We equip crews for mountain rescue, small cargo drops and power-line inspection.
They need a petrol-electric six-rotor drone, because battery aircraft come home before the job is done.

1. Payload: 6 kg. Our instruments hang from two 12 mm rails at 155 mm centres. They are up to 300 mm long, 300 mm wide and 330 mm deep. They plug into a five-pole M12 socket for 48 V at 3 A and a CAN bus.
2. Empty mass: 20 kg, without fuel and payload.
3. Endurance: three hours in the air with a 3 kg instrument, and at least one hour with the full 6 kg.
4. Electrical supply on board: 48 V, 4.2 kW continuous. If the engine stops in flight, the pilot needs two minutes of power to land.
5. Ready to fly, it must fit a landing pad 3 m square. One person folds it without tools to go in a van space 1.4 m by 1.1 m and 1.1 m high.
6. Refuelling in the field takes no tools and no removal of covers.
7. It must hold its heading beside steel masts and live lines, where a compass fails.
8. Weather: sealed to IP43, for days up to 35 °C.
9. It lands on hard ground at up to 1 m/s.
10. Volume: 60 aircraft a year. Parts and assembly should stay below 18,000 euros each.
11. The maker is a machining and plastics workshop. It lays up no composite laminates, and 60 a year will not pay for steel moulds.

**Design reasoning**

**What the brief loads on to six rotors**

1. *Take-off mass.* 20 kg empty, 6 kg of payload and about 6 kg of petrol make 32 kg, and everything is sized for that. Hover needs 32 × 9.81 / 6 = 52 N from each rotor. Full throttle gives 105 N, twice the weight.
2. *Landing.* I take three times the weight on two legs: 3 × 314 / 2 = 470 N a leg.

**Rotor size against 4.2 kW**

3. *32 inch blades on 890 mm arms.* Each rotor sweeps 814 mm. Neighbouring rotors are 890 mm apart, so their tips clear by 76 mm, and the span is 1,780 + 814 = 2,594 mm. Hover takes 2 N m at 2,260 rpm, or 473 W a shaft. That is about 3.4 kW electrical for six, and 3.75 kW with fans, avionics and payload. At equal thrust, power rises as diameter falls: 28 inch blades would need 3.4 × 814 / 711 + 0.35 = 4.2 kW, with nothing left. 36 inch blades with the same tip gap need 990 mm arms and a 2.9 m span, which nearly fills the pad.
4. *Direct drive.* A 100 rpm/V outrunner gives 2.4 N m rated and 4.6 peak, against 2.0 in hover and 4.1 at full throttle, so no reducer is needed. Two 6901 bearings, 25.6 mm apart, carry each shaft. An estimated 7 N m of pulsing hub moment puts 7 / 0.0256 = 270 N on each.

**Engine, generator and the two minutes after them**

5. *Supply.* An 80 cc opposed twin of 5.8 kW turns the generator at 7,500 rpm: 6 N m × 785 rad/s, less 11 %, is 4.2 kW. Hover uses about nine tenths of it.
6. *Buffer.* Two 6S 5 Ah packs in series float on the bus. The speed controllers and branches can draw 230 A: 84 A comes from the generator and 146 A from the packs, behind a 150 A fuse. Without the engine, 222 Wh × 0.7 / 3.5 kW gives 2.7 minutes.
7. *Cooling in a hover.* Bare fins get little air when the aircraft stands still. Instead, each scoop, seal, duct and shroud forms one closed way through a cylinder's fins to an 80 W fan. At 0.055 m³/s the air carries 64 W/K, so 1.5 kW warms it by about 23 K. It leaves by the open hatch, and a baffle shields batteries and autopilot from most of it.
8. *Shaking and heat.* The engine stands on four cup mounts under a 12 mm plate cradle. Stacks and silencers are stainless, and the silencers wear felt jackets.

**Arms that fold into a van**

9. *Fold downward.* If the arms folded up, thrust would try to open every joint. Folding down, with the pin 12 mm under the tube's axis, thrust presses the butt faces together even if a sleeve is left loose. Plug-on arms would leave power and signal contacts open to dirt on every job.
10. *Where they fold.* The corner arms hinge 575 mm from the centre. Side arms hinged there would make the package 2 × (575 + 12 + 80) = 1,334 mm wide and about 1.2 m long, and neither fits the 1.1 m side of the van space. They hinge at 363 mm instead. Their rotors are then 527 mm beyond a pin only 503 mm above the floor, so these folds are rolled 45° and the arms hang aslant.
11. *Locking.* An M60 × 1.5 union sleeve draws the joint shut by hand. The pin floats in a 6.4 mm hole, so the faces close flat and the sleeve carries the bending. Full thrust on a side arm gives 105 × 0.527 = 55 N m. On the sleeve's 1 mm wall that is 17 MPa. But hand tightening clamps with only 1 kN, good for at most 1 kN × 27 mm = 27 N m before the faces gape. The clamp force must rise, or wear and loosening be worked out before release.
12. *Tubes.* Arm tubes are 50 × 1 and spars 38 × 1, bought in carbon. The spar's worst section is at the side stub's tip: 105 N × 597 mm / 1,048 mm³ = 60 MPa. Each spar is bonded there and in an aluminium block between two decks.

**A body without laminates or steel moulds**

13. *Hull.* A laminate shell is ruled out, and drawn sheet cannot carry frames, stubs and inserts. The hull is sintered in PA12 as seven sections with 14 mm laps. Sintering gives ribs, flared stubs and bosses without tools.
14. *Covers.* Canopy and nose are large and plain, so they are drawn in 1.2 mm ASA over male tools. This costs far less than sintering that area, and leaves sintering for scoops, hatch rim and tail. Both need draft and no undercuts.
15. *Decks and fittings.* Decks are laser-cut aluminium, dearer in grams than carbon sheet but cheaper to buy. Rotor and fold fittings are turned or milled, which suits 360 a year. Fold roots and knuckles are 7075-T6.

**Fuel, payload and heading**

16. *Tank as a drawer.* It slides in at the hull's tail on two runners along the floor, and drawn back 120 mm it shows its filler. Its middle is 93 mm behind the centre, so burning 5.9 kg shifts the balance by only 5.9 × 93 / 26 = 21 mm. A tank above the deck would share the engine's bay.
17. *Payload rails.* The hangers are 246 mm apart. Three times 6 kg at mid-span puts 62 MPa in the 12 × 1 carbon rails. The leg sockets leave 341 mm between them, and there are 382 mm under the hangers.
18. *Heading.* Two satellite antennas, 424 mm apart on a tail wing, give heading without a compass.

**Leads and hoses**

- Each arm has its own 40 A fuse and plug. Two power leads and a CAN lead run inside spar and tube, with slack that the fold draws on.
- Fuel hose, vent hose and level lead have a loop for the tank's travel, and are uncoupled by hand before it comes right out.
- The pressurised petrol hose wears a fire sleeve and comes from ahead, away from the silencers.

**Bought**

Engine, generator, silencers, fans, motor stators and magnet rings, speed controllers, blades in balanced pairs, carbon tubes, batteries, avionics, bearings, mounts and fasteners.

**Building it**

1. Bond the hull in a jig and set its inserts. Fit rails and legs.
2. Lay in the decks with their spar blocks, slide in the spars dry, screw the deck down, then inject epoxy at each block and stub.
3. Build each arm and drive on the bench, and join it to its spar.
4. Fit power board, cased units and leads.
5. Lower in the engine set, then fit ducts, heat shield and batteries.
6. Slide in the tank. Fit nose, tail and canopy, and the propellers last.

For service, the canopy lifts off after its screws. Each motor unbolts from below, and its leads are long enough to reach the plug.

**Check against the brief**

1. Payload 6 kg, its room and its socket (48 V, fused at 4 A for 3 A, and CAN): met, but see 2.
2. Empty mass 20 kg: **missed**, at an estimated 23 kg without the hood, mesh, flaps and sleeves of 8 and 9. Sintered nylon and aluminium cost this much over laminates. Within 32 kg, a 6 kg payload leaves 3 kg or 4 litres of fuel, and a full tank leaves 3 kg of payload. No cheap change saves 3 kg. Will the buyer take 23 kg and these parts, or pay for bought-in laminate shells and carbon decks, if their weights prove the saving?
3. Endurance: to be tested. At an assumed 0.45 kg/kWh the engine burns about 1.9 kg an hour in hover. That gives about 3 hours on a full tank, with no reserve. But burning fuel lowers the mean weight to 29.5 kg: 3.4 × (29.5 / 32)^1.5 + 0.35 = 3.36 kW, or 5.1 kg of the usable 5.7 in three hours. The autopilot must still be set to turn it home in time to land with the last 0.6 kg. With 6 kg of payload that leaves (3.0 − 0.2 − 0.6) / 1.9 = 1.2 hours. The parts that 8 and 9 add must still be weighed: above 2.2 − 1.9 = 0.3 kg they cost this flight its hour, and above 32 − 23 − 3 − 5.9 = 0.1 kg they eat into the reserve of the three-hour one.
4. Supply 48 V, 4.2 kW: not shown. The ratings allow it, but the sum only just gets there on assumed losses of 11 %. A continuous run at 35 °C must prove it, or the generator must grow. Two minutes without the engine: 2.7 calculated, to be tested.
5. Span 2.59 m: met. Folded, with all blades turned in, about 1.2 by 0.95 m and 0.94 m high, by one person turning the sleeves by hand: met. A folded arm is vulnerable: 100 N on a side motor puts 100 × 527 / 13.4 = 3.9 kN on its small stop pad, or 44 MPa. One that falls freely puts 10 kN there, or 110 MPa, and 180 MPa of shear in the pin. Wear from repeated falls must be worked out and tested; until then arms are lowered by hand.
6. Refuelling: met. About 0.25 litres cannot be drawn from the tank.
7. Heading: to be tested.
8. IP43: **missed** for the body as a whole. The engine's air needs an open hatch, scoops and vents, and rain that enters there leaves by drains in the belly. The hatch needs a louvred metal hood, and every air opening a mesh under 1 mm. The drains need rubber flaps instead, as mesh would hold back water and spilt petrol. The cylinder fans give 650 Pa and scoops and fins take 615, so hood and mesh may cost 35 at most, which is to be checked. Cooling at 35 °C: to be tested, with the cylinders estimated at 200 °C.
9. Landing at 1 m/s: **missed** on bare skids. The leg tube sees 73 MPa in my load case. But that load needs 16 J / (942 − 314 N) = 25 mm to stop 32 kg, and stiff tubes give far less. The skids need foam sleeves that crush further still, because foam pushes back harder as it crushes. If its push grows evenly to 942 N, that takes 16 J / (471 − 314 N) = 102 mm. They are to be sized and drop-tested, and the van leaves 1.10 − 0.94 = 0.16 m of height for them.
10. 60 a year suits these processes. Cost: not shown; parts and assembly must be priced against the 18,000 euros before release. Drawn covers, aluminium decks and tool-free hull sections serve it.
11. No laminates laid up: met. No steel moulds: met for sintered and drawn parts. The tank is a hollow PA6 moulding whose tool isn't in the model yet; it must be one for rotational moulding, in aluminium.

**Hard skids and an open hatch**

The model below still lacks the foam sleeves, hood, mesh and drain flaps. These hold up its release, as do the open sums and tests above and the extra 3 kg, on which the buyer hasn't answered yet.

design.py (build123d, millimetres) builds the pieces and their assembly, and ends with product, the parts list, where each made piece names the folder of its shop programs. Its other words: bodies: what moves as one, the first standing still; joins: how the copies of a body hold; joints: a tree, each at 0 in the pose drawn; stops: copies that meet at the end of a range; cables: drawn only; order: each copy with the way it comes from, and how far; show: about six seconds of the product at work; carries: the load of its use; yearly: how many are made in a year; spec: the ratings, loads, sizes and flows of such a product; drives: what moves each axis; tools: tool points with their payload; balances: it walks, flies, swims or balances. Part 1 of 5:

FILE: design.py
"""Petrol-electric hexacopter: 1780 mm wheelbase, 32 inch folding propellers, 6 kg payload.

The nose (engine end) points to +y. Pieces of the body are built about the point where the six arms meet.
"""
import math
from bisect import bisect
from functools import cache
from itertools import accumulate

from build123d import *


# ---------------------------------------------------------------- layout
ROTOR_R = 890
ARM_Z = 515  # plane of the arms above the floor
ARM_ANGLES = (0, 60, 120, 180, 240, 300)
SIDE_FOLD_R, CORNER_FOLD_R = 293, 505  # where the fold of a side arm and of a corner arm begins
DECK_Z = 22  # top of the hull
BOND = 0.1  # bond line on machined seats, and between faces that are pressed together
PRINT_BOND = 0.3  # bond line where a printed face goes into or round another
SEAM = 0.4  # open seam between covers
FAR = 700  # reaches past everything on the body

# ---------------------------------------------------------------- canopy, nose and tail
SKIN, SCOOP_WALL, CONE_WALL, CONE_TOP = 1.2, 1.6, 1.6, 2.6  # the tail cone carries the wing
RIM_Z = DECK_Z + 0.2
CANOPY_LEAN = 2.5  # draft at the rim, degrees
CANOPY_PLAN = [(-430, 84), (-310, 132), (-200, 163), (-70, 189), (60, 204), (230, 220), (350, 221), (432, 194), (482, 108), (500, 0)]  # y, half width
CANOPY_CREST = [(-430, 208), (-281, 270), (-100, 324), (93, 357), (250, 367), (350, 361), (430, 324), (483, 222), (500, 0)]  # y, height
CANOPY_FULLNESS = [(-430, 3.2), (-200, 3.0), (60, 2.7), (350, 3.0), (500, 2.5)]  # y, 2 is an ellipse
NOSE_SEAM, TAIL_SEAM, FLANK_SEAM = 350, -281, -210
LAP = 9
HATCH_HALF, HATCH_REAR, HATCH_SHOULDER, HATCH_FRONT, HATCH_CORNERS = 139, 89, 263, 296, (66, 56)
HATCH_LIP, HATCH_WALL = 11, 2
SCOOP_ROWS = [  # y, then x and z round the air way: floor, spine wall, shoulder, roof, outer wall, floor
    (-430, 120, 156, 109, 175, 103, 196, 91, 214, 58, 240, 140, 320, 208, 270, 196, 190, 170, 153, 145, 149),
    (-281, 123, 151, 110, 175, 104, 208, 92, 240, 58, 272, 140, 340, 210, 280, 198, 190, 172, 149, 147, 144),
    (-210, 124, 146, 111, 175, 105, 225, 92, 265, 58, 299, 140, 360, 212, 290, 200, 190, 174, 146, 148, 139),
    (-100, 124, 132, 110, 168, 104, 240, 91, 292, 60, 329, 140, 385, 215, 300, 206, 190, 180, 139, 151, 126),
    (-30, 118, 125, 104, 158, 99, 225, 89, 295, 76, 345, 145, 380, 212, 300, 208, 190, 184, 135, 147, 119),
    (30, 109, 121, 97, 150, 93, 205, 90, 270, 100, 318, 145, 328, 196, 280, 204, 185, 182, 130, 140, 114),
    (70, 104, 117, 94, 143, 91, 190, 91, 240, 104, 276, 138, 282, 178, 252, 194, 175, 172, 124, 133, 111),
    (95, 100, 112, 92, 138, 90, 178, 91, 215, 102, 238, 130, 245, 163, 228, 177, 168, 160, 118, 126, 109),
    (107, 98, 111, 91, 135, 90, 170, 91, 200, 100, 216, 125, 222, 154, 214, 164, 165, 153, 116, 124, 108),
]
WINDOW_X, WINDOW_Z, WINDOW_W, WINDOW_H, WINDOW_R = 124, 158, 54, 88, 6
SCOOP_TURN, CONE_TURN, SIDE_TURN, FRONT_TURN = (68, 9, 5), (-30, 5, 20), (0, 28, 0), (0, 4, 0)  # turned so, these shells take the least room in the powder bed
SLOT_TILT = 45  # the scoops are let in from above and outside
SLOT = [(-321, 143, 0), (-90, 190, 600), (52, 190, 110), (118, 70, 150), (118, -57, 55), (-80, -52, 600), (-321, -22, 0)]  # y, across that way, radius
SLOT_KNEE = (-272, 147)  # where the slanting seam to the tail meets the spine
SILL_T = -140  # beyond the rim, across that way
TAIL_FOOT, TAIL_TOP_Y, TAIL_TOP_Z, TAIL_ROUND = -320, -400, 178, 10
WING_ROWS = [  # y, then x and z from the crest out to the tip and back underneath
    (-515, 0, 168, 66, 195, 125, 275, 174, 349, 198, 358, 141, 276, 71, 188, 0, 158),
    (-480, 0, 180, 66, 205, 125, 282, 174, 351, 198, 358, 141, 279, 71, 197, 0, 170),
    (-440, 0, 198, 66, 220, 125, 286, 174, 351, 198, 357, 141, 276, 71, 206, 0, 188),
    (-405, 0, 217, 64, 232, 122, 284, 166, 338, 186, 341, 137, 264, 69, 193, 0, 177),
    (-390, 0, 225, 60, 235, 112, 272, 147, 310, 163, 308, 124, 240, 63, 180, 0, 168),
    (-372, 0, 233, 55, 239, 100, 260, 127, 278, 139, 270, 112, 208, 57, 166, 0, 159),
    (-345, 0, 245, 50, 246, 90, 250, 114, 247, 122, 230, 106, 176, 52, 153, 0, 151),
    (-310, 0, 259, 48, 256, 85, 245, 105, 224, 111, 202, 104, 160, 51, 143, 0, 142),
    (-276, 0, 272, 48, 268, 84, 251, 100, 222, 105, 196, 102, 155, 50, 139, 0, 138),
]
WING_EDGE = [(0, -441), (78, -451), (144, -475), (200, -492)]  # trailing edge in plan
WING_WALL = 1.4
WING_WINDOW, WING_WINDOW_Z = (130, 54, 15), 218  # in the front wall, behind the canopy: lets the powder out and a hand at the leads
WING_HALF = 189  # the pods are bonded on beyond this
ANTENNA_X, ANTENNA_Y, ANTENNA_Z, ANTENNA_D, ANTENNA_H = 212, -455, 361, 103, 37
POD_D, POD_H, POD_FOOT_D, POD_SCREW_Y = 105, 34, 44, 13
BAFFLE_Y, BAFFLE_HALF, BAFFLE_Z, BAFFLE_RIM, BAFFLE_WALL = 72, 86, 100, 8, 1.2
COVER_SCREW_Y, COVER_SCREW_Z = (-295, -232, -165, 70, 325, 375, 455), 29
COVER_HOLE, COVER_WASHER = 7, (12, 4.3, 1)  # wide holes under wide washers take up what the bonded hull strays

# ---------------------------------------------------------------- hull
HULL_WALL, HULL_TOP, RIB = 1.4, 2, 2.5
HULL_TAIL, HULL_END_R = -330, 12
KEEL_Z, KEEL_HALF, CHINE_Z = -104, 88, -12
HULL_ROWS = [(HULL_TAIL - 4, 186, 13, 0), (-200, 190, 13, 0), (-100, 193, 5, 0), (20, 200, 1, 0), (130, 211, 1, 0), (240, 221, 1, 0), (320, 223, 1, 2), (386, 215, 1, 12),
             (432, 194, 1, 28), (462, 156, 1, 48), (482, 108, 1, 68), (498, 38, 1, 85)]  # y, half width, shoulder, rise of the keel
VENT_Y, VENT_PITCH, VENTS, VENT, VENT_WALL = (376, 399, 422), 14, 8, (18, 6), 3  # the generator's cooling air leaves under the nose
FLOOR_T, FLOOR_HALF, FLOOR_RIB, FLOOR_RIB_Y = 3.8, 140, 1.5, (-280, -240, -200, -65, 0, 65)  # under the tank
STRAKE_X, DOUBLER_HALF = (68, 132), 48  # the floor is as thick as a lap at the turn of the bilge, and from there up to the rear legs
KNEE_X, KNEE_Y = 166, (200, 240)  # two frames tie each leg's pad to the hull's top and to the other side
FRAME_WAY = [(KNEE_X, 60), (KNEE_X, -52), (104, -86)]  # x, z round the opening in the front legs' frames
BILGE_D, BILGE_X, BILGE_Y = 6, (24, 74), (-305, -260, -220, -165, -97, -32, 32, 90, 155, 220, 255)  # rain and spilt fuel leave each bay of the belly
SPLIT_Y, BOW_Y, BOW_HALF = 130, 440, 205  # the hull is seven bonded sections
HULL_LAP, LAP_SKIN, LAP_WALL = 14, 2, 4.5  # each section plugs into the next under its skin
SPINE_HALF, SPINE_H, KEY_DEPTH, KEY_H = 5, 6, 3, 2  # the right half of the keel has a tongue and the left its groove
KEY_Y = ((-318, -150), (-122, 110), (138, 240))
STUB_TIP = 20.8
SIDE_STUB = [(150, -120, 120, -76, 27, 2.8), (178, -108, 108, -72, 26, 2.8), (196, -78, 78, -63, 25, 2.7), (210, -50, 50, -52, 24, 2.5), (230, -31, 31, -38, 22.5, 2.2),
             (258, -22, 22, -25, 21, 2), (SIDE_FOLD_R - 0.5, -STUB_TIP, STUB_TIP, -STUB_TIP, STUB_TIP, 2)]  # r, from and to across, from and to in height, fullness
REAR_STUB = [(235, -30, 70, -40, 26, 2.8), (278, -28, 64, -44, 26, 2.8), (318, -26, 50, -42, 25, 2.7), (357, -24, 35, -33, 24, 2.5), (405, -22, 25, -24, 22.5, 2.2),
             (455, -21, 21, -21, 21, 2), (CORNER_FOLD_R - 0.5, -STUB_TIP, STUB_TIP, -STUB_TIP, STUB_TIP, 2)]
FRONT_STUB = [(295, -56, 34, -40, 26, 2.8), (330, -52, 34, -44, 26, 2.8), (367, -42, 34, -41, 25, 2.7), (400, -33, 31, -34, 24, 2.5), (430, -26, 25, -26, 22.5, 2.2),
              (465, -21, 21, -21, 21, 2), (CORNER_FOLD_R - 0.5, -STUB_TIP, STUB_TIP, -STUB_TIP, STUB_TIP, 2)]
STUB_SEAT = 60  # length of a stub that is bonded to its spar
SPAR_SEAT = 38.4  # the stubs are drilled and the blocks bored to this, with 0.2 for the epoxy
STUB_PORT = 20  # foam tape dams both ends of the seat; epoxy goes in underneath, this far from the tip, until it shows at the vent on top
COAMING_H, COAMING_IN, COAMING_END = 13, 4.2, 475
HOLD = [(-288, 96), (-200, 124), (-130, 142), (-40, 160), (130, 163), (340, 163), (400, 130)]  # opening in the hull's top: y, half width
DECK_LAND, DECK_EAR, DECK_SLOT = 8, 19, 7.5  # the deck's rim has slots for what the hull's length strays
DECK_SCREWS = [(-280, 108), (-150, 146), (-45, 168), (110, 171), (235, 171), (335, 171)]  # y, x
POST_D, POST_SCREW_IN, POST_WEB_Z = 18, 20, -24  # a hollow post under each front engine mount is webbed to the bilge, and the deck is screwed to it
INSERT_D, INSERT_L, BOSS_D = 5, 6, 10  # M4 heat-set insert
LEG_INSERT_D, LEG_INSERT_L, LEG_SLAB = 6, 10, 13  # M5 heat-set insert
LEG_X, LEG_Y, LEG_PAD_Z, LEG_RAKE = 189, 229, -62, 30
LEG_PAD_W, LEG_PAD_L, LEG_PAD_T, LEG_BOLTS = 36, 72, 6, (24, 54)
LEG_D, LEG_WALL, LEG_BEND, LEG_TOP = 28, 1, 56, 24  # LEG_TOP: from the pad down to the tube's end
SOCKET_L, SOCKET_D = 140, 37
RAIL_X, RAIL_Z, RAIL_D, RAIL_WALL, RAIL_L, HANGER_Y, HANGER_T, GROMMET_D = 77.5, -120, 12, 1, 290, 123, 8, 17  # 12 mm gimbal rails 155 apart

# ---------------------------------------------------------------- tank
TANK_SECTION = [(157, -28), (157, -65), (106, -96)]  # x, z; it holds 8 litres
TANK_TOP = TANK_SECTION[0][1]
TANK_REAR, TANK_FRONT, TANK_WALL, TANK_R = -330, 144, 2, 11
GROOVE_X, GROOVE_W, GROOVE_DEPTH, GROOVE_FLARE, GROOVE_R = 52, 19, 6, 4, (4, 6)  # run on the hull's rails
RUNNER_W, RUNNER_END = 13, -296
TANK_PLAY, TANK_SIDE_PLAY = 1.5, 4.5  # room for the moulding to stray and swell
FASCIA = [(146, -1), (186, -38), (160, -72), (108, -100)]
FASCIA_T = 8
HANDLE_W, HANDLE_OUT, HANDLE_Z, HANDLE_BAR, HANDLE_T, HANDLE_FLARE = 184, 56, -44, 18, 20, 16
HANDLE_WALL, POWDER_HOLE = 2.2, 7  # the handle is hollow
HANDLE_SCREW_X, HANDLE_SCREW_Z, HANDLE_FOOT, HANDLE_COUNTERBORE = 99, (-47, -70), 4, 8.5
TANK_BOSS_D, TANK_TRAVEL = 9, 500
LATCH_Y, LATCH_PIN, LATCH_D, LATCH_L, LATCH_TRAVEL = -314, 5, 10, 8, 7
CATCH_W, CATCH_T, CATCH_EYE, CATCH_LAND, CATCH_RAMP = 13, 4.5, (7.4, 6), 6, 7
# Filler, outlet and level sensor are at the back of the tank's roof, and come out of the hull when it is drawn back 120
FILLER, OUTLET, GAUGE = (48, -296), (0, -300), (88, -296)
PORT_D, FILLER_D, FILLER_NECK, CAP_D, CAP_H, BARB_Z, FITTING_H, NOTCH_HALF = 14, 25, 5, 40, 18, 6, 10, 104
# The filler's neck ends the filling at 8 litres. The air above it and in the dome takes what warm fuel swells, and the vent is in the dome's top
DOME_Y, DOME, DOME_TOP, DOME_R, BREATHER, BREATHER_HOSE = -222, (140, 90, 16), -15, 6, (30, -200), 4
# A rigid dip tube stands at each end of the floor and shuts when it is dry. The front one and its hose lie in a channel of the roof, to pass under the lower deck
CHANNEL, CHANNEL_DEPTH, CHANNEL_END, FRONT_PICKUP, DIP_D, DIP_FOOT, DIP_GAP = 28, 11, -140, (0, 104), 6, (12, 8), 3

# ---------------------------------------------------------------- arms and folds, measured along the arm from the start of the fold
SPAR_D, SPAR_IN, TUBE_D, TUBE_WALL = 38, 105, 50, 1
ROOT_D, ROOT_RELIEF_D, ROOT_RELIEF = 47, 44.8, (9, 49)
ROOT_BORE, ROOT_BORE_Z = 22, 7  # the leads pass over the tongue
FLANGE_D, FLANGE_S, SPAR_END, BUTT_S = 56, 53, 55, 60
PIN_S, PIN_Z, PIN_D, PIN_L, PIN_SPOT, PIN_TIGHT = 70, -12, 6, 24, 8, 0.02
PIN_HOLE, HEEL_PLAY = 6.4, 0.5  # the pin floats in the tongue, so that the butt faces close flat and the heel never rubs
TONGUE, TONGUE_EYE, TONGUE_PLAY, FORK_END, FORK_R = 12, 7, 0.1, 82, 4.2
# Folded, a flat pad under the fork lands on the root's butt face, 89 mm2 at 13.4 from the pin. A push of 100 N on the motor puts 3.9 kN and 44 MPa on it,
# and an arm that falls freely 10 kN and 110 MPa, with 180 MPa of shear in the hardened pin
PAD_FROM, PAD_TO, PAD_RUN_OUT = 79, 86.5, 6
KNUCKLE_D, KNUCKLE_END, KNUCKLE_SEAT, KNUCKLE_BORE = 54, 149, 88.5, 49
KNUCKLE_RELIEF_D, KNUCKLE_RELIEF = 51.8, (99, 133)  # the tube is bonded on two lands
LOCK_THREAD, LOCK_PITCH, LOCK_FROM, LOCK_TO, LOCK_CHAMFER = 60, 1.5, 87, 96, 1  # M60 x 1.5 on the knuckle
SLEEVE_D, SLEEVE_FROM, SLEEVE_TO, SLEEVE_BORE, SLEEVE_ROUND = 65, 47, 97, 47.3, 2
SLEEVE_SEAM, SEAM_W, SEAM_DEPTH = 51, 1, 0.5  # fine groove round the sleeve's inner end
SLEEVE_PILOT_D, SLEEVE_PILOT_TO, SLEEVE_HOLLOW_D = FLANGE_D + 0.1, 57, 63
O_CORD, O_GROOVE_D, O_GROOVE_W = 1.5, 49.5, 2  # keeps the sleeve from unwinding
SLEEVE_TRAVEL, FOLD_ANGLE = 47, 90  # a folded arm hangs against its stop
SIDE_ROLL = 45  # every arm folds down, so that thrust presses its butt faces shut; the long side arms do so aslant, to clear the floor
CLOCK_D, CLOCK_L, ROOT_PIN_S, KNUCKLE_PIN_S = 4, 6, 5, 140  # spring pins clock root, knuckle and clamp on their tubes
BLOCK_L, BLOCK_W, BLOCK_D, BLOCK_FLANGE, BLOCK_SCREW_Y, BLOCK_SCREW_IN = 44, 40, 41.6, 4.5, 16.5, 8
BLOCK_FLUTE, BLOCK_WEB = (4, 13.5), 2  # each flange bears on three lands, and is a web between them
# Epoxy goes in from above through the port, runs round the ring groove and out along the bore, and shows at the vent when the seat is full
GLUE_RING, GLUE_PORT, GLUE_VENT, GLUE_VENT_S = (39.8, 5), 3, 1.5, 39
LEAD_IN = 0.5

# ---------------------------------------------------------------- rotor drives, about the rotor's axis; the arm comes from -x
MOTOR_D, TRAY_BOTTOM, TRAY_TOP, TRAY_WALL, TRAY_LEDGE, TRAY_FLOOR = 112, -13, 14, 1.1, 0.3, 1.2
CLAMP_D, CLAMP_END, CLAMP_GAP, CLAMP_FLANGE, CLAMP_FLARE, CLAMP_BLEND = 55, -133, 0.5, 7, 70, 3
TUBE_END, SEAT_ROUND = -62, 5
LUG_X, LUG_Y, LUG_R, LUG_BLEND = (-118, -106), 33.5, 6.5, 2.2
CLAMP_WINDOWS, CLAMP_HOLE_X = [(-114, 14, 30, 5), (-88, 14, 30, 5), (-68, 9, 34, 3)], -101  # x, length, width, corner
CAP_GAP, CAP_HALF = 0.7, 36
SUMP_END, SUMP_W, SUMP_Z, KEEL_END = -36, 30, -20, -33  # the leads turn up here
DRAIN_X, DRAIN_D = -61, 3.3  # lets rain out of the sump
LAMP_X, LAMP_Z, LAMP_D, LAMP_THREAD = -45, -26, 20, 6
MOTOR_BOLT_R, MOTOR_BOLT_SUNK, MOTOR_BOSS_R, MOTOR_BOSS_BLEND = 50.5, 6.5, 4.4, 3.2
BASE_BOTTOM, TOWER_D, TOWER_FOOT_D, TOWER_FOOT_Z, TOWER_TOP, TOWER_BORE = 9, 28, 32, 22, 44, 21
# Four spokes, 13 deep at the tower, take the rotor's thrust and its pulsing hub moment straight to the bolts
SPOKE_W, SPOKE_BLEND, SPOKE_SLOPE_R, BASE_RIM, BASE_MOUTH_D, LOWER_BEARING_Z = 4, 6.2, 45, 2, 26, 12.4
BEARING_BORE, BEARING_D, BEARING_W, BEARING_RING = 12, 24, 6, 15.8  # 6901
BEARING_SEAT = BEARING_D - 0.01  # K7, with retaining compound
PHASE_X, PHASE_D = 38, 3.4
PHASE_PLUG, PHASE_PLUG_AT = (20, 16, 7), (-14, 22)  # keyed three-pole plug on the speed controller
STATOR_D, STATOR_Z, STATOR_STACK, STATOR_TEETH = 100, 33, 8, 36
RING_D, RING_BORE, RING_H = 109.6, 101.2, 12
BELL_BOTTOM, BELL_TOP, BELL_ROOF, BELL_BORE, BELL_STEP_D, BELL_EDGE = 15, 52, 1.2, 109.7, 108.4, 1.5
BELL_BOSS_D, BELL_BOSS_Z, BELL_HUB_D, SPACER_D = 48, 46, 15.6, 15
SPIGOT_D, SPIGOT_H, SHAFT_FIT, SHAFT_TIGHT, SHAFT_BORE, SHAFT_THREAD_L = 18, 3, 0.01, 0.04, 6.8, 15
ESC_D, ESC_H, ESC_X = 74, 11, 8
HUB_SCREW, HUB_T, HUB_W, HUB_ARM_W = 14.5, 6, 39, 20
PIVOT_R, PIVOT_Z, EYE_D, EYE_T, BUSH_D, WASHER_D, WASHER_T = 34, 70, 24, 4.4, 6, 18, 0.5
DAMPER_CORD, DAMPER_GAP, DAMPER_WELL = 2, 1.6, 11  # an O-ring in a well of the hub, squeezed by a fifth, gives each blade its friction
EYE_PLAY = 0.05  # of eye and washers between hub and bridge
STOP_X, STOP_T = 21.4, 3  # the blades fold as far as these walls
BRIDGE_L, BRIDGE_W, BRIDGE_T, RIDGE_L, RIDGE_W, RIDGE_H = 92, 21, 3, 84, 10, 2
LOBE_L, LOBE_R, LOBE_BLEND = 28, 2, 3.2  # the bridge is a lobe over each blade, and between them only as wide as its ridge
BLADE_ROWS = [  # from the pivot; leading edge y, z; trailing edge y, z; thickness
    (5, 9.5, 0, -9.5, 0, 4.1), (14, 11.5, 0, -11.5, 0, 4.3), (24, 12.5, 2, -18, -4, 4.4), (38, 13, 5, -30, -10, 4.4), (56, 13.5, 7.5, -40, -14.5, 4.3),
    (86, 14, 9, -37.5, -11.5, 4.2), (116, 14, 10, -33, -7.5, 4), (196, 13.5, 11.5, -24, -1, 3.3), (276, 12.5, 12, -16, 4.5, 2.6), (345, 11, 12, -9.5, 7.5, 2),
    (368, 9.5, 12, -7, 8.5, 1.7), (373, 6, 11.5, -4, 9.5, 1.5)]
BLADE_CAMBER, BLADE_FULL, BLADE_FOLD = 0.03, 0.45, (-100.7, 98.3)

# ---------------------------------------------------------------- decks and what stands on them
DECK_T, DECK_FRONT = 1.5, 362
DECK_TOP = DECK_Z + DECK_T
CELLS, CELL_PITCH = (31, 26, 21, 16), 36  # lightening holes: the largest that has room
DECK_WINDOWS = [(0, 222, 144, 170), (0, DECK_FRONT, 190, 62), (0, -218, 124, 108)]  # x, y, width, length: under engine, generator and batteries
LEAD_R, LEAD_HOLE, HOSE_HOLE = 84, 22, (92, 214)
STAR_BORE, STAR_WAIST = 150, 96
BOARD_D, BOARD_T, BOARD_Z, BOARD_BOLT_R, PLUG_R, SIGNAL_R, SIGNAL_Y = 132, 1.6, DECK_Z + 10, 59, 48, 55, 16
PLUG_PITCH, PLUG_PIN, MAIN_PITCH, MAIN_PIN = 7.2, 4.5, 16, 6  # XT60 for the arms, QS10 for the board and the batteries
BRANCH_R, BRANCH_H, BRANCHES = 43, 11, {"Converter": 210, "Payload socket": 330}  # fused JST VH sockets on the board, at these angles
CLINCH_D, MOUNT_CLINCH_D = 4.2, 8.7  # M3 and M6
PACK, PACK_Y, TRAY_T, STRAP_X, STRAP_W, STRAP_T = (158, 48, 52), (-190, -240), 4, 42, 20, 1.2
TRAY_SCREWS = [(x, y) for x in (88, -88) for y in (-176, -254)]
PMU_Y, PMU, PMU_FAN = 99, (56, 46, 96), (40, 20)
PMU_SCREWS = [(x, y) for x in (33, -33) for y in (95, 115)]
EAR_W, EAR_L, EAR_T = 10, 9, 2  # every cased unit is screwed down by its ears
BOXES = {  # x, y, and the size of the case
    "Autopilot": (0, -104, (62, 44, 18)), "Power switch": (118, -62, (44, 56, 20)), "Converter": (-118, -62, (40, 56, 16)), "Engine controller": (118, 62, (44, 56, 18)),
    "Fuel pump": (-118, 62, (34, 60, 28)), "Radio": (112, -180, (30, 56, 16)), "Satellite receiver": (-112, -180, (30, 50, 14)), "Ignition": (-132, 225, (32, 60, 22))}
BOX_SCREWS = [(x, y + s * (size[1] + EAR_L) / 2) for x, y, size in BOXES.values() for s in (1, -1)]
STOP_THREAD, STOP_HOLE = 12, 12.4
PAYLOAD_PLUG, PAYLOAD_HOLE, DATA_OFF = (-45, 175), 12, 4  # socket in the belly; its data lead enters beside its power lead
WHIP, WHIP_D, WHIP_L, WHIP_THREAD, WHIP_STEM, WHIP_SEAT = (-45, 280), 13, 160, 8, 18, 4  # the radio's antenna hangs under the belly, ahead of tank and payload

# ---------------------------------------------------------------- engine
CRANK_Z, CASE_D, CASE_Y, CYLINDER_Y, STAGGER = 125, 80, (132, 330), 178, 5
FIN_X, FIN_PITCH, FINS, FIN_T, FIN_SIZE, FIN_CORNER, PLUG_X = 68, 8, 12, 2, 76, 6, 184
FIN_END = FIN_X + FIN_PITCH * (FINS - 1) + FIN_T
# Each scoop's window, its seal, duct and shroud are one closed way through the fins to a fan, which draws 0.055 m3/s of outside air: 205 Pa at the window and 410 in the fins.
DUCT_KNEE, DUCT_SLOPE, DUCT_SIDE, DUCT_LAP, DUCT_PLAY, DUCT_BOLTS = 144, 31, 148, 8, 0.2, [(-33, 29), (-33, -29), (33, -29)]
SEAL_W, SEAL_H, SEAL_GAP, SEAL_BITE = 7, 9, 6, 1  # the soft seal lets the engine shake and the canopy lift off
SHROUD_Y, SHROUD_T, SHROUD_BEND, SHROUD_PLAY, SHROUD_DEPTH, SHROUD_SIDE, SHROUD_RELIEF = 231, 0.5, 1, 0.3, 66, 23, 1
FAN_X, FAN_D, FAN_WALL, FAN_L, FAN_HUB, FAN_FLANGE, FAN_FLANGE_T, FAN_BOLT = (FIN_X + FIN_END) / 2, 64, 1.5, 35, 26, 68, 2, 29
PICKUP_Y, PICKUP_GAP, PROBE_OFF = 296, 1, 17  # crank pickup and head temperature sensors
INJECTOR_X, INJECTOR_Z, INJECTOR_D, INJECTOR_L = 42, 200, 18, 34  # injector and servo lie beside the throttle
HOSE_EYE, FIRE_SLEEVE_D = (-INJECTOR_X, 270), 9  # the fuel comes from ahead, away from the silencers
MOUNT_X, MOUNT_Y, MOUNT_D, MOUNT_H, MOUNT_STUD, MOUNT_THREAD = 126, (120, 285), 30, 20, 6, 10  # four M6 rubber mounts, clear of the cylinders from above
FOOT_X, FOOT_Y, FOOT_H = 34, (165, 285), 16
# The cradle's front arms are over three times as stiff as the mounts, whose cups stop them after 2: a landing at 1 m/s moves the generator 7 at most in its gap of 12
CRADLE_T, CRADLE_ARMS, CRADLE_TIP, CRADLE_BOSS, CRADLE_EYE, CRADLE_HOLE = 12, (7, 10), 6, 18, 15, 6.6
CRADLE_TOP = DECK_TOP + MOUNT_H + CRADLE_T
STACK_X, STACK_Y, STACK_TOP, STACK_D, STACK_WALL = 86, 152, 428, 42, 0.5
SILENCER_Y, SILENCER_D, SILENCER_Z, SILENCER_BOLT, PORT_W = 159, 57, (177, 305), 35, 22
SILENCER_WALL, SILENCER_FLANGE, SILENCER_CONE = 0.4, 3, (182, 205)  # cans and stacks are stainless, and run at up to 530 C under the lagging
JACKET_T, JACKET_GRIP, JACKET_Z = 3, 0.3, (188, 335)  # lagging keeps the cans' heat from the covers, and tapers into the stack
INTAKE_Y, INTAKE_Z, INTAKE_BOLT, THROTTLE_Z, THROTTLE_D, THROTTLE_BORE, FILTER, FILTER_Z = 204, 170, 24, 205, 34, 26, 56, (250, 315)
STAY_Z, STAY_T, STAY_SCREW_X, STAY_LUG, STAY_PAD = 246, 0.5, 23, 40, 5  # the stay ties both cans to the throttle body, and bends as they grow with the heat
STAY = [(15, -23), (29, -6), (29, 11), (62, 11), (80, -11), (94, -11), (62, 44)]  # from the throttle's axis
GEN_FLANGE_D, GEN_FLANGE_T, GEN_BOLT_R, GEN_BOLTS, GEN_D, GEN_END, CRANK_D = 140, 5, 62, 16, 128, 385, 17
GEN_STACK, TAPER_L, TAPER, KEY_W, KEY_L = 25, 26, 1 / 10, 4, 14  # the rotor is drawn on to a keyed taper
SHIELD_Y, SHIELD_T, SHIELD_HALF, SHIELD_WING, SHIELD_SWEEP, SHIELD_BEND = 350, 0.5, 86, 76, 35, 1.5
SHIELD_H, SHIELD_WING_H, SHIELD_ARCH, SHIELD_TAB, SHIELD_SCREWS = 312, 245, 76, 14, (11, 66)


# ================================================================ lofted bodies
LOW = (Align.CENTER, Align.CENTER, Align.MIN)
HIGH = (Align.CENTER, Align.CENTER, Align.MAX)


def eased(rows, count):
    """Rows at even steps, on curves that pass through the given ones and never overshoot them."""
    steps = [math.hypot(b[0] - a[0], max(abs(v - u) for u, v in zip(a[1:], b[1:]))) for a, b in zip(rows, rows[1:])]
    rates = [[(v - u) / h for u, v in zip(a, b)] for a, b, h in zip(rows, rows[1:], steps)]
    slopes = [rates[0], *([2 * p * q / (p + q) if p * q > 0 else 0 for p, q in zip(a, b)] for a, b in zip(rates, rates[1:])), rates[-1]]
    out = []
    for i in range(count):
        s, k = i * sum(steps) / (count - 1), 0
        while k < len(steps) - 1 and s > steps[k]:
            s, k = s - steps[k], k + 1
        t, h = s / steps[k], steps[k]
        out.append([(1 + 2 * t) * (1 - t) ** 2 * a + t * (1 - t) ** 2 * h * p + t * t * (3 - 2 * t) * b + t * t * (t - 1) * h * q
                    for a, b, p, q in zip(rows[k], rows[k + 1], slopes[k], slopes[k + 1])])
    return out


def read(table, at):
    """The second column of a rising table at a value of its first."""
    k = min(max(bisect([row[0] for row in table], at), 1), len(table) - 1)
    (a, u), (b, v) = table[k - 1][:2], table[k][:2]
    return u + (v - u) * (at - a) / (b - a)


def spaced(points, spans):
    """Points at even distances along a fine polyline."""
    run = [0, *accumulate(math.dist(a, b) for a, b in zip(points, points[1:]))]
    return [[read(list(zip(run, column)), run[-1] * k / spans) for column in zip(*points)] for k in range(spans + 1)]


def power(value, n):
    return math.copysign(abs(value) ** (2 / n), value) if abs(value) > 1e-9 else 0


def both_sides(half):
    """An outline from its right half."""
    return [*half, *((-x, y) for x, y in reversed(half) if x)]


@cache
def guide(points, inset):
    """A guide curve of the canopy as a table, inset along its normal. It ends square at the nose."""
    curve = Edge.make_spline([Vector(p) for p in points], [(Vector(points[1]) - Vector(points[0])).normalized(), Vector(0, -1)])
    spots = [curve.position_at(k / 600) + curve.tangent_at(k / 600).rotate(Axis.Z, -90) * inset for k in range(601)]
    return [(p.X, p.Y) for p in spots]


def canopy_section(y, half, high, inset):
    n, lean = read(CANOPY_FULLNESS, y), math.tan(math.radians(CANOPY_LEAN))
    n += 1.4 * (n - 2) * inset / math.sqrt(half * high)  # an inner skin is a little fuller, so that the wall is even
    turns = [math.pi * k / 360 for k in range(361)]
    fine = [((half - lean * high * power(math.sin(t), n)) * power(math.cos(t), n), high * power(math.sin(t), n)) for t in turns]
    points = [Vector(x, y, z) for x, z in spaced(fine, 24)]
    return Wire([Edge.make_spline(points, parameters=list(range(25))), Edge.make_line(points[-1], points[0])])


@cache
def skin(inset, y0, y1):
    """The body of canopy, nose and tail from y0 to y1, standing on the plane of the arms."""
    plan, crest = guide(tuple(CANOPY_PLAN), inset), guide(tuple(CANOPY_CREST), inset)
    y1 = min(y1, plan[-1][0] - 0.4)
    stations = [y1 - (y1 - y0) * (1 - k / 400) ** 2 for k in range(401)]
    rows = spaced([(y, read(plan, y), read(crest, y)) for y in stations], 17)
    return Solid.make_loft([canopy_section(y, read(plan, y), read(crest, y), inset) for y, _, _ in rows])


def shaped_sections(rows, count, closed, grow, shift):
    """Splines across y through the points (x, z) of each row, which run clockwise and are moved out along their normals by grow."""
    rings = [[Vector(x, row[0] + shift, z) for x, z in zip(row[1::2], row[2::2])] for row in eased(rows, count)]
    spans = len(rings[0]) - (not closed)
    knots = [0, *accumulate(sum((p[k] - p[(k + 1) % len(p)]).length ** 0.7 for p in rings) / count for k in range(spans))]
    ends = None if closed else [Vector(3.4, 0, 0), Vector(-3.4, 0, 0)]
    curves = [Edge.make_spline(points, ends, closed, knots, scale=False) for points in rings]
    if grow:
        ways = [[Vector(curve.geom_adaptor().DN(u, 1)).normalized() for u in knots] for curve in curves]
        curves = [Edge.make_spline([p + Vector(-t.Z, 0, t.X) * grow for p, t in zip(*pair)], ends, closed, knots, scale=False) for pair in zip(rings, ways)]
    return curves


@cache
def air_way(grow):
    """The right scoop's hollow."""
    rows = [(row[0], *row[13:], *row[1:13]) for row in SCOOP_ROWS]
    return Solid.make_loft([Wire([curve]) for curve in shaped_sections(rows, 26, True, grow, grow)])


@cache
def wing_body(inset):
    wires = []
    for curve in shaped_sections(WING_ROWS, 22, False, 0, -0.4 * inset):
        raw, marks = curve.geom_adaptor(), [curve.geom_adaptor().LastParameter() * k / 24 for k in range(24)]
        ways = [Vector(raw.DN(u, 1)).normalized() for u in marks]
        right = [Vector(raw.Value(u)) + Vector(t.Z, 0, -t.X) * inset for u, t in zip(marks, ways)]
        points = [*(Vector(-p.X, p.Y, p.Z) for p in right[:0:-1]), *right]
        wires.append(Wire([Edge.make_spline(points, parameters=list(range(47))), Edge.make_line(points[-1], points[0])]))
    return Solid.make_loft(wires)


def hull_section(y, half, shoulder, rise, inset):
    keel, flat, chine, top = KEEL_Z + rise + inset, KEEL_HALF * (1 - (rise / 92) ** 2), half - inset, DECK_Z + 3
    sides = []
    for s in (1, -1):
        bilge = [(flat + (chine - flat) * math.sin(a), CHINE_Z + (keel - CHINE_Z) * math.cos(a)) for a in (k * math.pi / 10 for k in range(6))]
        above = [(chine - 0.12 * shoulder, 6), (chine - 0.6 * shoulder, 18 - inset / 2), (chine - 1.7 * shoulder, top)]
        points = [Vector(s * x, y - inset, z) for x, z in bilge + above]
        sides.append(Edge.make_spline(points, parameters=[0, 3, 6, 9, 12, 15, 17, 18.5, 20]))
    return Wire([sides[0], Edge.make_line(sides[0] @ 1, sides[1] @ 1), sides[1], Edge.make_line(sides[1] @ 0, sides[0] @ 0)])


@cache
def hull_body(inset):
    return Solid.make_loft([hull_section(*row, inset) for row in eased(HULL_ROWS, 22)])


def stub_body(rows, angle, inset=0.0):
    """A flared stub along the arm at that angle; inset, the room inside it up to the spar's seat."""
    rows, wires = eased(rows, 16), []
    for k, (r, y0, y1, z0, z1, n) in enumerate(rows):
        a, b = rows[max(k - 1, 0)], rows[min(k + 1, len(rows) - 1)]
        y0, y1, z0, z1 = (v + way * inset * math.hypot(1, (b[i] - a[i]) / (b[0] - a[0])) for i, v, way in ((1, y0, 1), (2, y1, -1), (3, z0, 1), (4, z1, -1)))
        turns = [math.pi / 2 + math.pi * j / 10 for j in range(20)]
        fine = [((y0 + y1) / 2 + (y1 - y0) / 2 * power(math.cos(t), n), (z0 + z1) / 2 + (z1 - z0) / 2 * power(math.sin(t), n))
                for t in (turns[0] + 2 * math.pi * j / 240 for j in range(241))]
        points = [Vector(r, y, z).rotate(Axis.Z, angle) for y, z in spaced(fine, 20)[:-1]]
        if not inset or r < rows[-1][0] - STUB_SEAT / 2:
            wires.append(Wire([Edge.make_spline(points, periodic=True, parameters=list(range(21)))]))
    return Solid.make_loft(wires)


def block(x0, x1, y0, y1, z0, z1):
    return Solid.make_box(x1 - x0, y1 - y0, z1 - z0, Plane((x0, y0, z0)))


def rod(d, start, way, length):
    return Solid.make_cylinder(d / 2, length, Plane(start, z_dir=way))


SLOT_PLANE = Plane((0, 0, 0), x_dir=(0, 1, 0), z_dir=Vector(0, 0, 1).rotate(Axis.Y, SLOT_TILT))


def slot_face(grow=0.0):
    """The outline of the right scoop's slot."""
    with BuildSketch() as face:
        Polygon(*(corner[:2] for corner in SLOT[::-1]), align=None)
        for y, t, radius in SLOT[1:-1]:
            fillet(face.vertices().sort_by_distance((y, t))[0], radius)
        if grow:
            offset(amount=grow)
    return face.sketch


def tail_face(grow=0.0):
    """What lies behind the slanting seam to the tail."""
    with BuildSketch() as face:
        Polygon((FLANK_SEAM, SILL_T), (FLANK_SEAM, 0), SLOT_KNEE, (TAIL_SEAM, SLOT_KNEE[1]), (TAIL_SEAM, 260), (-FAR, 260), (-FAR, SILL_T), align=None)
        if grow:
            offset(amount=grow, kind=Kind.INTERSECTION)
    return face.sketch


def slanted(face):
    """A prism of that outline along the way in which the right scoop is let in, on the right of the middle."""
    return Solid.extrude(SLOT_PLANE.offset(-100) * face.face(), SLOT_PLANE.z_dir * FAR) & block(0, FAR, -FAR, FAR, -50, FAR)


def hatch_face(grow=0.0):
    with BuildSketch() as face:
        with BuildLine():
            front = ThreePointArc((HATCH_HALF, HATCH_SHOULDER), (0, HATCH_FRONT), (-HATCH_HALF, HATCH_SHOULDER))
            Polyline(front @ 1, (-HATCH_HALF, HATCH_REAR), (HATCH_HALF, HATCH_REAR), front @ 0)
        make_face()
        for y, radius in zip((HATCH_REAR, HATCH_SHOULDER), HATCH_CORNERS):
            fillet([v for v in face.vertices() if abs(v.Y - y) < 0.01], radius)
        if grow:
            offset(amount=grow)
    return face.sketch


def window_face(grow=0.0):
    with BuildSketch() as face:
        with Locations((WINDOW_X, WINDOW_Z)):
            RectangleRounded(WINDOW_W + 2 * grow, WINDOW_H + 2 * grow, WINDOW_R + grow)
    return face.sketch


@cache
def cover_seats():
    """Where the screws of the covers bear on the right side: planes that look outward."""
    seats = []
    for y in COVER_SCREW_Y:
        body = skin(0, NOSE_SEAM - 30, FAR) if y > NOSE_SEAM else skin(0, TAIL_TOP_Y - 20, NOSE_SEAM + 20)
        point, normal = max(body.find_intersection_points(Axis((0, y, COVER_SCREW_Z), (1, 0, 0))), key=lambda hit: hit[0].X)
        seats.append(Plane(point, z_dir=normal * math.copysign(1, normal.X)))
    return seats


def cover_wall(y):
    """How far under the outside the hull's boss lies at a cover's screw."""
    return (CONE_WALL if y < FLANK_SEAM else SKIN) + 0.05


def flipped(plane):
    """The same seat on the left side."""
    return Plane((-plane.origin.X, plane.origin.Y, plane.origin.Z), z_dir=(-plane.z_dir.X, plane.z_dir.Y, plane.z_dir.Z))


def cover_holes(y0, y1):
    return [rod(COVER_HOLE, p.offset(-4).origin, p.z_dir, 8) for seat in cover_seats() if y0 < seat.origin.Y < y1 for p in (seat, flipped(seat))]


def rounded_polygon(points, radius, grow=0.0):
    with BuildSketch() as face:
        Polygon(*points, align=None)
        fillet(face.vertices(), radius)
        if grow:
            offset(amount=grow)
    return face.sketch


def across(y):
    """A plane across the body at y, with x and z as its axes; it looks aft."""
    return Plane.XZ.offset(-y)


def tank_face(grow=0.0, wider=0.0):
    return rounded_polygon(both_sides([(x + wider, z) for x, z in TANK_SECTION])[::-1], TANK_R + 3, grow)


def bay_face():
    """The tank's way through the hull."""
    return tank_face(TANK_PLAY, TANK_SIDE_PLAY - TANK_PLAY)


# ================================================================ covers
MAIN_SKIN = (TAIL_TOP_Y - 20, NOSE_SEAM + 20)
NOSE_SKIN = (NOSE_SEAM - 30, FAR)


def make_canopy():
    with BuildPart() as canopy:
        add(skin(0, *MAIN_SKIN))
        add(block(-FAR, FAR, TAIL_SEAM, NOSE_SEAM, RIM_Z, FAR), mode=Mode.INTERSECT)
        add(skin(SKIN, *MAIN_SKIN), mode=Mode.SUBTRACT)
        extrude(hatch_face(), FAR, dir=(0, 0, 1), mode=Mode.SUBTRACT)
        for cut in (slanted(slot_face()), slanted(tail_face())):
            add([cut, cut.mirror(Plane.YZ)], mode=Mode.SUBTRACT)
        add(cover_holes(FLANK_SEAM, NOSE_SEAM), mode=Mode.SUBTRACT)
    return canopy.part


@cache
def scoop_shell():
    """Cooling duct, bonded into the canopy by a flange behind its edge."""
    with BuildPart() as room:
        add(skin(SKIN + SCOOP_WALL, *MAIN_SKIN))
        add(air_way(SCOOP_WALL), mode=Mode.SUBTRACT)
    with BuildPart() as flange:
        add(skin(SKIN + BOND, *MAIN_SKIN))
        add(slanted(slot_face(LAP)), mode=Mode.INTERSECT)
    with BuildPart() as scoop:
        add(skin(0, *MAIN_SKIN))
        add(slanted(slot_face(-2 * BOND)), mode=Mode.INTERSECT)
        add(flange.part)
        add(slanted(tail_face(BOND)), mode=Mode.SUBTRACT)
        add(air_way(0), mode=Mode.SUBTRACT)
        add(room.part, mode=Mode.SUBTRACT)
        extrude(across(SCOOP_ROWS[-1][0] + 2 * SCOOP_WALL) * window_face(), 3 * SCOOP_WALL, dir=(0, -1, 0), mode=Mode.SUBTRACT)
    return scoop.part


def packed(part, turn, side=1):
    with BuildPart() as piece:
        add(part, rotation=(turn[0], side * turn[1], side * turn[2]))
    return piece.part


def upright(turn, side):
    """Turns a packed shell of the right (1) or the left side (-1) back."""
    return Rot(turn[0], side * turn[1], side * turn[2]).inverse()


@cache
def make_scoop_right():
    return packed(scoop_shell(), SCOOP_TURN)


def mirrored(part):
    with BuildPart() as other:
        add(part)
        mirror(about=Plane.YZ, mode=Mode.REPLACE)
    return other.part


def make_scoop_left():
    return mirrored(make_scoop_right())


def make_hatch_rim():
    """The lip round the engine hatch."""
    with BuildPart() as flange:
        extrude(hatch_face(LAP - 3), FAR, dir=(0, 0, 1))
        add(skin(SKIN + BOND, *MAIN_SKIN), mode=Mode.INTERSECT)
        add(skin(2 * SKIN, *MAIN_SKIN), mode=Mode.SUBTRACT)
    with BuildPart() as rim:
        extrude(hatch_face(-2 * BOND), FAR, dir=(0, 0, 1))
        add(skin(0, *MAIN_SKIN), mode=Mode.INTERSECT)
        add(skin(HATCH_LIP, *MAIN_SKIN), mode=Mode.SUBTRACT)
        add(flange.part)
        extrude(hatch_face(-HATCH_WALL), FAR, dir=(0, 0, 1), mode=Mode.SUBTRACT)
    return rim.part


def make_rain_baffle():
    """Hangs from the canopy between the scoops and keeps rain and the engine's heat from batteries and autopilot."""
    y0, wall = BAFFLE_Y - BAFFLE_RIM, BAFFLE_WALL
    with BuildPart() as hollow:
        add(block(wall - BAFFLE_HALF, BAFFLE_HALF - wall, y0 - 1, BAFFLE_Y - wall, BAFFLE_Z + wall, FAR))
        add(skin(2 * SKIN, *MAIN_SKIN), mode=Mode.INTERSECT)
        with Locations((0, y0, 0)), GridLocations(2 * BAFFLE_HALF / 3, 1, 2, 1):  # ribs
            Box(wall, 2 * BAFFLE_RIM, FAR, align=LOW, mode=Mode.SUBTRACT)
    with BuildPart() as baffle:
        add(block(-BAFFLE_HALF, BAFFLE_HALF, y0, BAFFLE_Y, BAFFLE_Z, FAR))
        add(skin(SKIN + BOND, *MAIN_SKIN), mode=Mode.INTERSECT)
        add(hollow.part, mode=Mode.SUBTRACT)
        add(block(-PMU_FAN[0] / 2 - 2, PMU_FAN[0] / 2 + 2, 0, FAR, 0, DECK_TOP + PMU[2] + 4), mode=Mode.SUBTRACT)  # the power manager's fan draws from the cool side
    return baffle.part


def make_nose():
    """Formed in ASA like the canopy."""
    with BuildPart() as nose:
        add(skin(0, *NOSE_SKIN))
        add(block(-FAR, FAR, NOSE_SEAM + SEAM, FAR, RIM_Z, FAR), mode=Mode.INTERSECT)
        add(skin(SKIN, *NOSE_SKIN), mode=Mode.SUBTRACT)
        add(cover_holes(NOSE_SEAM, FAR), mode=Mode.SUBTRACT)
    return nose.part


TAIL_WALL = Plane((0, TAIL_FOOT, RIM_Z), x_dir=(1, 0, 0), z_dir=(0, RIM_Z - TAIL_TOP_Z, TAIL_TOP_Y - TAIL_FOOT))
STOP_SEAT = TAIL_WALL.shift_origin(TAIL_WALL.from_local_coords((0, 95, 0)))

COAX_Y, COAX_HOLE = -325, 34


def tail_half(inset):
    wall = TAIL_WALL.offset(-inset)
    with BuildPart() as half:
        add(skin(inset, *MAIN_SKIN))
        add(slanted(tail_face(5 if inset else -SEAM)), mode=Mode.INTERSECT)
        add(block(-FAR, FAR, -FAR, TAIL_SEAM, TAIL_TOP_Z - (CONE_TOP if inset else 0), FAR), mode=Mode.SUBTRACT)
        add(wall * block(-FAR, FAR, -FAR, FAR, 0, FAR), mode=Mode.SUBTRACT)
        fillet(half.faces().filter_by(wall)[0].edges().sort_by(Axis.X)[-1], TAIL_ROUND - inset)
        add(air_way(inset), mode=Mode.SUBTRACT)
    return half.part


@cache
def make_tail_cone_right():
    """The cone is two halves, bonded under the wing."""
    with BuildPart() as cone:
        add(tail_half(0))
        add(block(BOND / 2, FAR, -FAR, FAR, RIM_Z, FAR), mode=Mode.INTERSECT)
        add(tail_half(CONE_WALL), mode=Mode.SUBTRACT)
        add(rod(COAX_HOLE, (0, COAX_Y, TAIL_TOP_Z - 5), (0, 0, 1), 10), mode=Mode.SUBTRACT)
        add(rod(STOP_HOLE, STOP_SEAT.offset(-5).origin, STOP_SEAT.z_dir, 10), mode=Mode.SUBTRACT)
        add(cover_holes(-FAR, FLANK_SEAM), mode=Mode.SUBTRACT)
    return packed(cone.part, CONE_TURN)


def make_tail_cone_left():
    return mirrored(make_tail_cone_right())


def wing_plan(inset):
    with BuildSketch() as plan:
        with BuildLine():
            edge = Spline(*((x, y + inset * 1.2) for x, y in [(-x, y) for x, y in WING_EDGE[:0:-1]] + WING_EDGE))
            Polyline(edge @ 1, (WING_EDGE[-1][0], 0), (-WING_EDGE[-1][0], 0), edge @ 0)
        make_face()
        with Locations((0, TAIL_SEAM - SEAM - inset)):
            Rectangle(2 * (WING_HALF - inset), FAR, align=(Align.CENTER, Align.MAX), mode=Mode.INTERSECT)
    return plan.sketch


def pod_body(grow=0.0, above=0.0):
    """A bowl that hangs from z = 0."""
    with BuildPart() as bowl:
        with BuildSketch(Plane.XZ):
            with BuildLine():
                rim, foot = (POD_D / 2 + grow, -4), (POD_FOOT_D / 2 + grow / 2, -POD_H - grow)
                TangentArc(rim, foot, tangent=(-0.45, -1))
                Polyline(foot, (0, foot[1]), (0, above), (rim[0], above), rim)
            make_face()
        revolve(axis=Axis.Z)
    return bowl.part


POD_PLACES = [Location((s * ANTENNA_X, ANTENNA_Y, ANTENNA_Z), (0, 0, 90 - 90 * s)) for s in (1, -1)]
POD_DUCT = Axis((-28, 0, -12), (-0.62, 0, -0.78))  # the antenna's lead passes into the wing here


def make_tail_wing():
    with BuildPart() as room:
        add(wing_body(WING_WALL))
        extrude(Plane.XY.offset(TAIL_TOP_Z + WING_WALL) * wing_plan(WING_WALL), FAR, dir=(0, 0, 1), mode=Mode.INTERSECT)
        add([place * pod_body(WING_WALL, 40) for place in POD_PLACES], mode=Mode.SUBTRACT)
    with BuildPart() as wing:
        add(wing_body(0))
        extrude(Plane.XY.offset(TAIL_TOP_Z + BOND) * wing_plan(0), FAR, dir=(0, 0, 1), mode=Mode.INTERSECT)
        add([place * pod_body(BOND, 40) for place in POD_PLACES], mode=Mode.SUBTRACT)
        add(room.part, mode=Mode.SUBTRACT)
        add(rod(COAX_HOLE, (0, COAX_Y, TAIL_TOP_Z - 5), (0, 0, 1), 10), mode=Mode.SUBTRACT)
        add([place * rod(7, POD_DUCT.position, POD_DUCT.direction, 32) for place in POD_PLACES], mode=Mode.SUBTRACT)
        with BuildSketch(across(TAIL_SEAM)):
            with Locations((0, WING_WINDOW_Z)):
                RectangleRounded(*WING_WINDOW)
        extrude(amount=SEAM + 2 * WING_WALL, mode=Mode.SUBTRACT)
    return wing.part


def make_antenna_pod():
    with BuildPart() as pod:
        add(pod_body())
        add(pod_body(-WING_WALL, 1), mode=Mode.SUBTRACT)
        with Locations((0, POD_SCREW_Y), (0, -POD_SCREW_Y)):
            Cylinder(6, POD_H - 1, align=HIGH)
            Cylinder(2.25, POD_H, align=HIGH, mode=Mode.SUBTRACT)
            with Locations((0, 0, -4)):
                Cylinder(4.5, POD_H, align=HIGH, mode=Mode.SUBTRACT)
        add(rod(7, POD_DUCT.position, POD_DUCT.direction, 32), mode=Mode.SUBTRACT)
    return pod.part


def make_antenna():
    with BuildPart() as antenna:
        Cylinder(ANTENNA_D / 2, ANTENNA_H, align=LOW)
        fillet(antenna.edges().sort_by(Axis.Z)[-1], 4)
        with Locations((0, POD_SCREW_Y), (0, -POD_SCREW_Y)):
            Cylinder(2, 9, align=LOW, mode=Mode.SUBTRACT)
        with Locations((-14, 0)):
            Cylinder(4, 5, align=HIGH)
    return antenna.part


# ================================================================ hull
STUBS = ((SIDE_STUB, 0), (FRONT_STUB, 60), (REAR_STUB, -60))
POST = (MOUNT_X, MOUNT_Y[1])
HOLD_DOWNS = [*DECK_SCREWS, (POST[1], POST[0] - POST_SCREW_IN)]


def hold_face(grow=0.0):
    """The opening in the hull's top."""
    return rounded_polygon(both_sides([(x, y) for y, x in HOLD]), 14, grow)


def coaming_face(inset):
    plan = guide(tuple(CANOPY_PLAN), inset)
    y0, y1 = TAIL_FOOT + inset + 2, COAMING_END - inset
    with BuildSketch() as face:
        with BuildLine():
            side = Spline(*((read(plan, y), y) for y in (y0 + (y1 - y0) * math.sin(math.pi * k / 48) for k in range(25))))
            Polyline(side @ 1, (-10, y1), (-10, y0), side @ 0)
        make_face()
    return face.sketch


def leg_seats(x):
    """The pads of the front and the rear leg on one side: planes that look up along the leg."""
    return [Plane((x, s * LEG_Y, LEG_PAD_Z), x_dir=(1, 0, 0), z_dir=Vector(0, 0, 1).rotate(Axis.X, s * LEG_RAKE)) for s in (1, -1)]


def leg_bolts():
    return [(sx * LEG_BOLTS[0] / 2, sy * LEG_BOLTS[1] / 2) for sx in (1, -1) for sy in (1, -1)]


@cache
def hull_skin():
    """The right half of the hull with its three stubs, solid."""
    with BuildPart() as ends:
        with BuildSketch(Plane.YZ.offset(-FAR / 2)):
            with Locations((HULL_TAIL, DECK_Z)):
                outline = Rectangle(2 * FAR, 200, align=(Align.MIN, Align.MAX))
            fillet(outline.vertices().sort_by_distance((HULL_TAIL, DECK_Z))[0], HULL_END_R)
        extrude(amount=FAR)
    with BuildPart() as hull:
        add(hull_body(0))
        add(ends.part.moved(Pos(0, 0, 1)), mode=Mode.INTERSECT)
        for rows, angle in STUBS:
            add(stub_body(rows, angle))
        for seat in leg_seats(LEG_X):
            with BuildSketch(seat):
                RectangleRounded(LEG_PAD_W + 3, LEG_PAD_L + 3, 10.5)
            extrude(amount=-SOCKET_L, mode=Mode.SUBTRACT)
            with BuildSketch(seat):
                RectangleRounded(LEG_PAD_W, LEG_PAD_L, 9)
            with BuildSketch(seat.offset(56)):
                with Locations((-22, 0)):
                    RectangleRounded(LEG_PAD_W, LEG_PAD_L + 10, 9)
            loft()
        add(block(0, FAR, -FAR, FAR, -FAR, DECK_Z), mode=Mode.INTERSECT)
    return hull.part


@cache
def hull_room():
    """What is hollow in that half: all but the frames, the laps at the joints, the tank's runners and the bosses."""
    with BuildPart() as frames:
        add([block(-5, FAR, y, y + RIB, -FAR, FAR) for y in (SPLIT_Y, -SPLIT_Y)])
        add([block(-5, FAR, y - FLOOR_RIB / 2, y + FLOOR_RIB / 2, -FAR, FAR if -y in KNEE_Y else TANK_SECTION[1][1]) for y in FLOOR_RIB_Y])
        extrude(across(TANK_FRONT) * bay_face(), FAR, dir=(0, -1, 0), mode=Mode.SUBTRACT)
        add(block(-FAR, KNEE_X, -FAR, FAR, TANK_TOP - 12, FAR), mode=Mode.SUBTRACT)
        add([block(-5, FAR, y - FLOOR_RIB / 2, y + FLOOR_RIB / 2, -FAR, FAR) for y in KNEE_Y])
        extrude(across(KNEE_Y[0] - RIB) * rounded_polygon(both_sides(FRAME_WAY)[::-1], 20), FAR, dir=(0, 1, 0), mode=Mode.SUBTRACT)
        add(block(-5, SPINE_HALF, -FAR, FAR, -FAR, KEEL_Z + SPINE_H))
        add(block(GROOVE_X - RUNNER_W / 2, GROOVE_X + RUNNER_W / 2, RUNNER_END, SPLIT_Y, -FAR, TANK_SECTION[-1][1] + GROOVE_DEPTH - BOND))
        add(block(GROOVE_X - RUNNER_W / 2 + HULL_WALL, GROOVE_X + RUNNER_W / 2 - HULL_WALL, RUNNER_END - 1, SPLIT_Y - 8, -FAR, TANK_SECTION[-1][1] + GROOVE_DEPTH + 1), mode=Mode.SUBTRACT)
        add([block(GROOVE_X - RUNNER_W / 2, GROOVE_X + RUNNER_W / 2, y - FLOOR_RIB / 2, y + FLOOR_RIB / 2, -FAR, TANK_SECTION[-1][1] - TANK_PLAY) for y in FLOOR_RIB_Y])
        add(block(-5, FLOOR_HALF, HULL_TAIL + 1, SPLIT_Y, -FAR, TANK_SECTION[1][1]) - hull_body(FLOOR_T))
        add(block(-5, VENT_PITCH * (VENTS + 1), VENT_Y[0] - VENT_PITCH, VENT_Y[-1] + VENT_PITCH, -FAR, CHINE_Z) - hull_body(VENT_WALL))
        bands = [block(-5, FAR, y - HULL_LAP - 1, y + RIB + 1, -FAR, FAR) for y in (SPLIT_Y, -SPLIT_Y)]
        bands += [block(-5, BOW_HALF - 10, BOW_Y - RIB - 1, BOW_Y + HULL_LAP + 1, -FAR, FAR), block(-5, SPINE_HALF + 1, KNEE_Y[1] + 30, BOW_Y, -FAR, CHINE_Z)]
        bands += [block(*STRAKE_X, HULL_TAIL + 1, SPLIT_Y, -FAR, CHINE_Z), block(STRAKE_X[0], KNEE_X + 4, -LEG_Y - DOUBLER_HALF, DOUBLER_HALF - LEG_Y, -FAR, CHINE_Z)]
        add([band - hull_body(LAP_WALL) for band in bands])
        add([seat * block(-LEG_PAD_W / 2 - 5.5, 40, -LEG_PAD_L / 2 - 3, LEG_PAD_L / 2 + 3, -60, LEG_SLAB) for seat in leg_seats(LEG_X)])
        add([rod(BOSS_D, (x, y, DECK_Z - 10), (0, 0, 1), 12) for y, x in DECK_SCREWS])
        add([rod(POST_D, (*POST, -FAR), (0, 0, 1), FAR + DECK_Z), block(POST[0], FAR, POST[1] - FLOOR_RIB / 2, POST[1] + FLOOR_RIB / 2, -FAR, POST_WEB_Z)])
    with BuildPart() as room:
        add(hull_body(HULL_WALL))
        add(block(-2, FAR, HULL_TAIL + HULL_TOP, FAR, -FAR, FAR), mode=Mode.INTERSECT)
        add(Plane((0, HULL_TAIL + 9, DECK_Z), z_dir=(0, -1, 1)).offset(-1.6) * block(-FAR, FAR, -FAR, FAR, 0, 50), mode=Mode.SUBTRACT)
        for rows, angle in STUBS:
            add(stub_body(rows, angle, HULL_WALL))
        add(block(-5, FAR, -FAR, FAR, DECK_Z - HULL_TOP, FAR), mode=Mode.SUBTRACT)
        add(frames.part, mode=Mode.SUBTRACT)
    return room.part
